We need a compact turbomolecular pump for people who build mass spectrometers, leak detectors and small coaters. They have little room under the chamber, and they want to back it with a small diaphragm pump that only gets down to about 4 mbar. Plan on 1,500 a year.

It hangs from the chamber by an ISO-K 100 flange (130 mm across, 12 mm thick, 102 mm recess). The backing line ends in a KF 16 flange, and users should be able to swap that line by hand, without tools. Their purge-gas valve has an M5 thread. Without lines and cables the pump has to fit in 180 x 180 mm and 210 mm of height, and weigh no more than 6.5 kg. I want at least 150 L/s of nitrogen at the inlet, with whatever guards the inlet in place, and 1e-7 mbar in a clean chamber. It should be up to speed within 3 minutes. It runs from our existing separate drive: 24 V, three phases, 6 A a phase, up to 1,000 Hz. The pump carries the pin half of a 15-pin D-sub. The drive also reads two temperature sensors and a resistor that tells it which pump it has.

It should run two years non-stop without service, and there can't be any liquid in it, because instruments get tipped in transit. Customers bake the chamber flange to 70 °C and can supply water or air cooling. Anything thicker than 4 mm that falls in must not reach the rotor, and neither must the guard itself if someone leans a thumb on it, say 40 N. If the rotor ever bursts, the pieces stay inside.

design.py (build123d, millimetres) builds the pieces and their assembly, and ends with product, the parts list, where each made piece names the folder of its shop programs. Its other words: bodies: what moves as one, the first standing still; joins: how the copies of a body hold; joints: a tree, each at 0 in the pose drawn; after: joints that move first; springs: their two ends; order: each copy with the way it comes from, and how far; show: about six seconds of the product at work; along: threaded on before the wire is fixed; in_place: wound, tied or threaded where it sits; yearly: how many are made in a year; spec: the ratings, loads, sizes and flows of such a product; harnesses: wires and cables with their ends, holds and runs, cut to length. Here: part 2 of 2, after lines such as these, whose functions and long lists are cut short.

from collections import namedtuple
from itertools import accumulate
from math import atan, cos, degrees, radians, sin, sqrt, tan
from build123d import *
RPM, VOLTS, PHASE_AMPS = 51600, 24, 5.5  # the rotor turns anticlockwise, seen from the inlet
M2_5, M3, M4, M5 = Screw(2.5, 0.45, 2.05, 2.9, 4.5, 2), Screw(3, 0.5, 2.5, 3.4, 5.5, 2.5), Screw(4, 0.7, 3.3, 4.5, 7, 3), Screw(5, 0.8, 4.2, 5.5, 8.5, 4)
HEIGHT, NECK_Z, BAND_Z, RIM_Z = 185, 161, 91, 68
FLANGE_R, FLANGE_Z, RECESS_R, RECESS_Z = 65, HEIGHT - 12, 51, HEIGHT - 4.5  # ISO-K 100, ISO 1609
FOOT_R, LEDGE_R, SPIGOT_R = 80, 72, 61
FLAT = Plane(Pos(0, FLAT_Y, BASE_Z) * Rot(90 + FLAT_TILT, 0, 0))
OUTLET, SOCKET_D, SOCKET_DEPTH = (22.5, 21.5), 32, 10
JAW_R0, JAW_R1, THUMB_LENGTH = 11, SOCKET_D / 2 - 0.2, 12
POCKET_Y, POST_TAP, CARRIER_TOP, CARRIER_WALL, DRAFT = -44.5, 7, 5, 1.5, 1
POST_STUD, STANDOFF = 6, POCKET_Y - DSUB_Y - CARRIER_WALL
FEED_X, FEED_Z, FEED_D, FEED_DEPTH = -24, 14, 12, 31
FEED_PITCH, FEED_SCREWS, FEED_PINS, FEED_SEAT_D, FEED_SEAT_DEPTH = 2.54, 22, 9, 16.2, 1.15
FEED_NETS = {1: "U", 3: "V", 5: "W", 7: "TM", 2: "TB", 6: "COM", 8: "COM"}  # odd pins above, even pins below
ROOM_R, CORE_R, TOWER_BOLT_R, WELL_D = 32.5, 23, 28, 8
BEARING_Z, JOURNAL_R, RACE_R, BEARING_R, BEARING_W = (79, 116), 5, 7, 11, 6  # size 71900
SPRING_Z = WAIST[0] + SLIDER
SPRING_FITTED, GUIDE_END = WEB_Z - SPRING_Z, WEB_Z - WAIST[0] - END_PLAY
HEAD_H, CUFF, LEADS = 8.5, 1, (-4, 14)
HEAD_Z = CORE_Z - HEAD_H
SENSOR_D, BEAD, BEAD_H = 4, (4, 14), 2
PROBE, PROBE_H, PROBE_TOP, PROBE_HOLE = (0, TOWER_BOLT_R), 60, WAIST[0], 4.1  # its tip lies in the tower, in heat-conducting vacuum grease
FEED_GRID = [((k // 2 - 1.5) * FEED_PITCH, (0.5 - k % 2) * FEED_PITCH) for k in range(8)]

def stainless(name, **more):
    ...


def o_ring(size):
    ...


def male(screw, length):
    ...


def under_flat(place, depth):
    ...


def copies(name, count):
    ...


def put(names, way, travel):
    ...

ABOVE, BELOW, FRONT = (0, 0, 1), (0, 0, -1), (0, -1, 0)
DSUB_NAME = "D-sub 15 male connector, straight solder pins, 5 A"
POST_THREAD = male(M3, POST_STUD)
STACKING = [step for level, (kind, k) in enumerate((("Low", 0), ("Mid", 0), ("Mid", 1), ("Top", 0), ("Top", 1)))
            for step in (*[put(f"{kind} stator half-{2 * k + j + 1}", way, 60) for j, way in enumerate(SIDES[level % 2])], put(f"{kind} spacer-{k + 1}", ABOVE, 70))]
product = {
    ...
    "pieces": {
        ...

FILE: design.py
        "Feedthrough": stainless("glass-sealed vacuum feedthrough, 8 pins, 7 A", grams=10),
        "Socket strip": {"bought": "socket strip, 8 machined spring contacts for 0.8 pins, 2.54 pitch, 7 A", "finish": "black plastic", "grams": 0.5},
        "Connector shell": {"bought": DSUB_NAME, "material": "steel DC01", "finish": "nickel"},
        "Connector insert": {"bought": DSUB_NAME, "finish": "#c8b06a plastic"},
        "Connector post": stainless("D-sub jack screw, M3x6 stud, 4-40 socket", grams=1, threads=[POST_THREAD]),
        "Standoff": stainless("hexagon standoff M3 x 12, male-female, 4.5 across flats", grams=1.5, threads=[
            POST_THREAD, {**POST_THREAD, "male": False, "from": [0, 0, STANDOFF], "to": [0, 0, STANDOFF - POST_TAP]}]),
        "Housing screw": stainless("ISO4762 M5x40"), "Tower screw": stainless("ISO4762 M4x40"), "Feedthrough screw": stainless("ISO4762 M3x6"),
        "Cover screw": stainless("ISO10642 M3x10"), "Trim screw": stainless("ISO4026 M2.5x3"),
        "Balance screw": stainless("vented countersunk socket screw M2.5x5", grams=0.2, threads=[male(M2_5, 5)]),
        "Thumb screw": {"bought": "knurled thumb screw M4x12", "finish": "blackened steel", "grams": 5, "threads": [male(M4, THUMB_LENGTH)]},
        "Centring ring": stainless("KF16 centring ring, ISO 2861", grams=3), "Blank flange": stainless("KF16 blank flange, ISO 2861", grams=19),
        "Shaft nut": stainless("ISO4032 M6"), "Washer": stainless("conical spring washer DIN 6796, 6.4 x 14 x 1.5", grams=1.4), "Sealing ball": stainless("BALL 5"),
        "Housing O-ring": o_ring("118x2.5"), "Cover O-ring": o_ring("65x2"), "Feedthrough O-ring": o_ring("12.5x1.5"), "Plug O-ring": o_ring("5x1"),
        "Radial damping ring": o_ring("26x2.5"), "Axial damping ring": o_ring("32x2"), "Outlet O-ring": o_ring("18x5"),
        "Foot": {"bought": "FOOT 12x2"},
    },
    "bodies": {
        "stator": ["Base-1"],  # with the cartridge, which floats on its O-rings
        "rotor": ["Rotor-1", "Shaft-1", "Magnet can-1", "Magnet-1", "Balance ring-1", "Washer-1",
                  *copies("Collar", 2), *copies("Bearing inner ring", 2), *copies("Shaft nut", 2), *copies("Balance screw", 2), *copies("Trim screw", 2)],
    },
    "joins": [
        ["Rotor-1", "Shaft-1", "press"], ["Magnet can-1", "Shaft-1", "press"],  # the rotor slides on at 150 C and the can at 120 C, with the shaft's end chilled in dry ice
        *[[race, "Shaft-1", "press"] for race in copies("Bearing inner ring", 2)],
        ["Magnet-1", "Magnet can-1", "glue"], ["Motor core-1", "Base-1", "press"],
        ["Winding-1", "Motor core-1", "glue"],  # impregnating resin
        *[[screw, "Balance ring-1", "glue"] for screw in copies("Trim screw", 2)],  # thread lock, on the foreline side only
        ["Motor thermistor-1", "Winding-1", "glue"], ["Bearing thermistor-1", "Base-1", "glue"],
        ["Connector insert-1", "Connector shell-1", "crimp"], ["Connector insert-1", "Link board-1", "solder"], ["Socket strip-1", "Link board-1", "solder"],
        ["Sealing ball-1", "Base-1", "press"], ["Snap ring-1", "Housing-1", "snap"],
        *[[rubber, "Base-1", "glue"] for rubber in copies("Foot", 3) + copies("Damping block", 4)],
    ],
    "joints": [{"name": "spin", "type": "hinge", "on": "stator", "moves": "rotor", "at": [0, 0, BEARING_Z[1]], "axis": [0, 0, 1]}],
    "springs": [{"copy": "Preload spring-1", "from": ["stator", [0, 0, SPRING_Z]], "to": ["stator", [0, 0, SPRING_Z + SPRING_FITTED]]}],  # its lower seat slides by END_PLAY
    "harnesses": [{
        "name": "Motor and sensor leads", "after": "Feedthrough O-ring-1",  # led out through the bore and soldered before the feedthrough goes in
        "ends": {
            "feed": {"on": "Feedthrough-1", "by": "solder", "at": [FEED_X, POCKET_Y + FEED_PINS, FEED_Z], "out": [0, 1, 0],
                     "pins": {str(n): [FEED_X + x, POCKET_Y + FEED_PINS, FEED_Z + z] for n, (x, z) in enumerate(FEED_GRID, 1) if n in FEED_NETS}},
            "motor": {"on": "Winding-1", "by": "lead", "at": [*LEADS, HEAD_Z], "out": BELOW, "row": [0, 1, 0], "pitch": 1.5},
            "bead": {"on": "Motor thermistor-1", "by": "lead", "at": [*BEAD, HEAD_Z - BEAD_H], "out": BELOW, "row": [1, 0, 0], "pitch": 1},
            "probe": {"on": "Bearing thermistor-1", "by": "lead", "at": [*PROBE, PROBE_TOP - PROBE_H], "out": BELOW, "row": [1, 0, 0], "pitch": 1}},
        "holds": {"dab": {"by": "glue", "on": "Base-1", "at": [2.5 - ROOM_R, 0, FEED_Z], "along": [0, 1, 0], "after": "Feedthrough screw-1"},
                  "fork": {"at": [FEED_X, 15, FEED_Z], "along": [1, 1, 0]}},
        "runs": [["feed", 38, "dab", 19, "fork"], ["fork", 35, "motor"], ["fork", 40, "bead"], ["fork", 42, "probe"]],
        "wires": [["U", "feed.1", "motor.1", "AWG20 PTFE red", PHASE_AMPS], ["V", "feed.3", "motor.2", "AWG20 PTFE yellow", PHASE_AMPS],
                  ["W", "feed.5", "motor.3", "AWG20 PTFE blue", PHASE_AMPS],
                  ["TM", "feed.7", "bead.1", "AWG28 PTFE white", 0.001], ["COM", "feed.8", "bead.2", "AWG28 PTFE black", 0.001],
                  ["TB", "feed.2", "probe.1", "AWG28 PTFE grey", 0.001], ["COM", "feed.6", "probe.2", "AWG28 PTFE black", 0.001]]}],
    "order": [
        {"put": ["Base-1"]},
        put("Sealing ball-1", FRONT, 20),
        {"group": "motor", "steps": [{"put": ["Motor core-1"]}, {"put": ["Winding-1"], "in_place": "wound"}, put("Motor thermistor-1", BELOW, 10)]},
        put("@motor", ABOVE, 50),
        put("Bearing thermistor-1", BELOW, 75),
        put(copies("Standoff", 2), FRONT, 30), put("Feedthrough O-ring-1", FRONT, 30), put("Feedthrough-1", FRONT, 40), put(copies("Feedthrough screw", 2), FRONT, 30),
        {"group": "connector", "steps": [{"put": ["Link board-1"]}, put("Socket strip-1", (0, 1, 0), 10), put(["Connector shell-1", "Connector insert-1"], FRONT, 10)]},
        put("@connector", FRONT, 30), put("Carrier-1", BELOW, 30), put(copies("Connector post", 2), FRONT, 30),
        put("Drag stator-1", ABOVE, 20),
        {"group": "armature", "steps": [{"put": ["Magnet can-1"]}, put("Magnet-1", BELOW, 20)]},
        {"group": "spindle", "steps": [
            {"put": ["Shaft-1"]},
            put(["Bearing inner ring-2", "Bearing outer ring-2"], ABOVE, 60), put("Spindle sleeve-1", BELOW, 110), put("End cap-2", ABOVE, 50),
            put("Preload spring-1", BELOW, 90), put("Sliding sleeve-1", BELOW, 90), put(["Bearing inner ring-1", "Bearing outer ring-1"], BELOW, 60),
            put("Axial damping ring-2", BELOW, 110), put("Radial damping ring-2", BELOW, 100), put("Radial damping ring-1", BELOW, 60),
            {"put": ["Mesh cushion-1"], "in_place": "wound"},  # 1.5 thick; the tower's lead-in squeezes it
            put("Tower-1", BELOW, 110), put("Axial damping ring-1", BELOW, 50), put("End cap-1", BELOW, 55),
            put("Collar-2", ABOVE, 50), put("Rotor-1", ABOVE, 100), put("Washer-1", ABOVE, 20), put("Shaft nut-2", ABOVE, 20),
            put("Collar-1", BELOW, 55), put("@armature", BELOW, 45), put("Balance ring-1", BELOW, 20), put("Shaft nut-1", BELOW, 15),
            # The whole spindle is balanced in two planes on its own bearings, with as many screws as that asks
            put(copies("Balance screw", 2), ABOVE, 10), put(copies("Trim screw", 2), BELOW, 15)]},
        put("@spindle", ABOVE, 80), put(copies("Tower screw", 3), BELOW, 80),
        *STACKING,
        put("Housing O-ring-1", ABOVE, 100), put(copies("Damping block", 4), ABOVE, 30),
        put("Housing-1", ABOVE, 110), put(copies("Housing screw", 6), BELOW, 80),
        put("Cover O-ring-1", BELOW, 15), put("Cover-1", BELOW, 15), put(copies("Cover screw", 4), BELOW, 15),
        put("Plug O-ring-1", FLAT.z_dir, 10), put("Purge plug-1", FLAT.z_dir, 15),
        *[put(name, FLAT.z_dir, 20) for name in ("Centring ring-1", "Outlet O-ring-1", "Blank flange-1", "Outlet clamp-1", copies("Thumb screw", 3))],
        put("Inlet screen-1", ABOVE, 15), {"put": ["Snap ring-1"], "in_place": "opened"},  # let go by the pliers, it opens into its groove
        put(copies("Foot", 3), BELOW, 10),
    ],
    "show": [{"move": {"spin": 90}, "seconds": 2}, {"move": {"spin": 1080}, "seconds": 4, "steady": True}],
    "spec": {
        "size": [2 * FOOT_R, None, HEIGHT], "rpm": RPM, "volts": VOLTS, "watts": 150, "mbar": 1e-8, "bake_c": 80,  # the full watts flow only in run-up
        "flows": [{"of": "air", "bar": 0.005, "in": [0, 0, RECESS_Z], "out": under_flat(OUTLET, SOCKET_DEPTH + 5)}],  # the highest foreline pressure, absolute
        "loads": [{"in": "Housing-1", "bar": -1}],
        "vacuum": ["Housing-1", "Base-1", "Cover-1"],
        "mates": [["Housing-1", "ISO-K100 flange", [0, 0, HEIGHT], list(ABOVE)],
                  ["Base-1", "KF16 port", under_flat(OUTLET, SOCKET_DEPTH), list(FLAT.z_dir)]],
    },
}
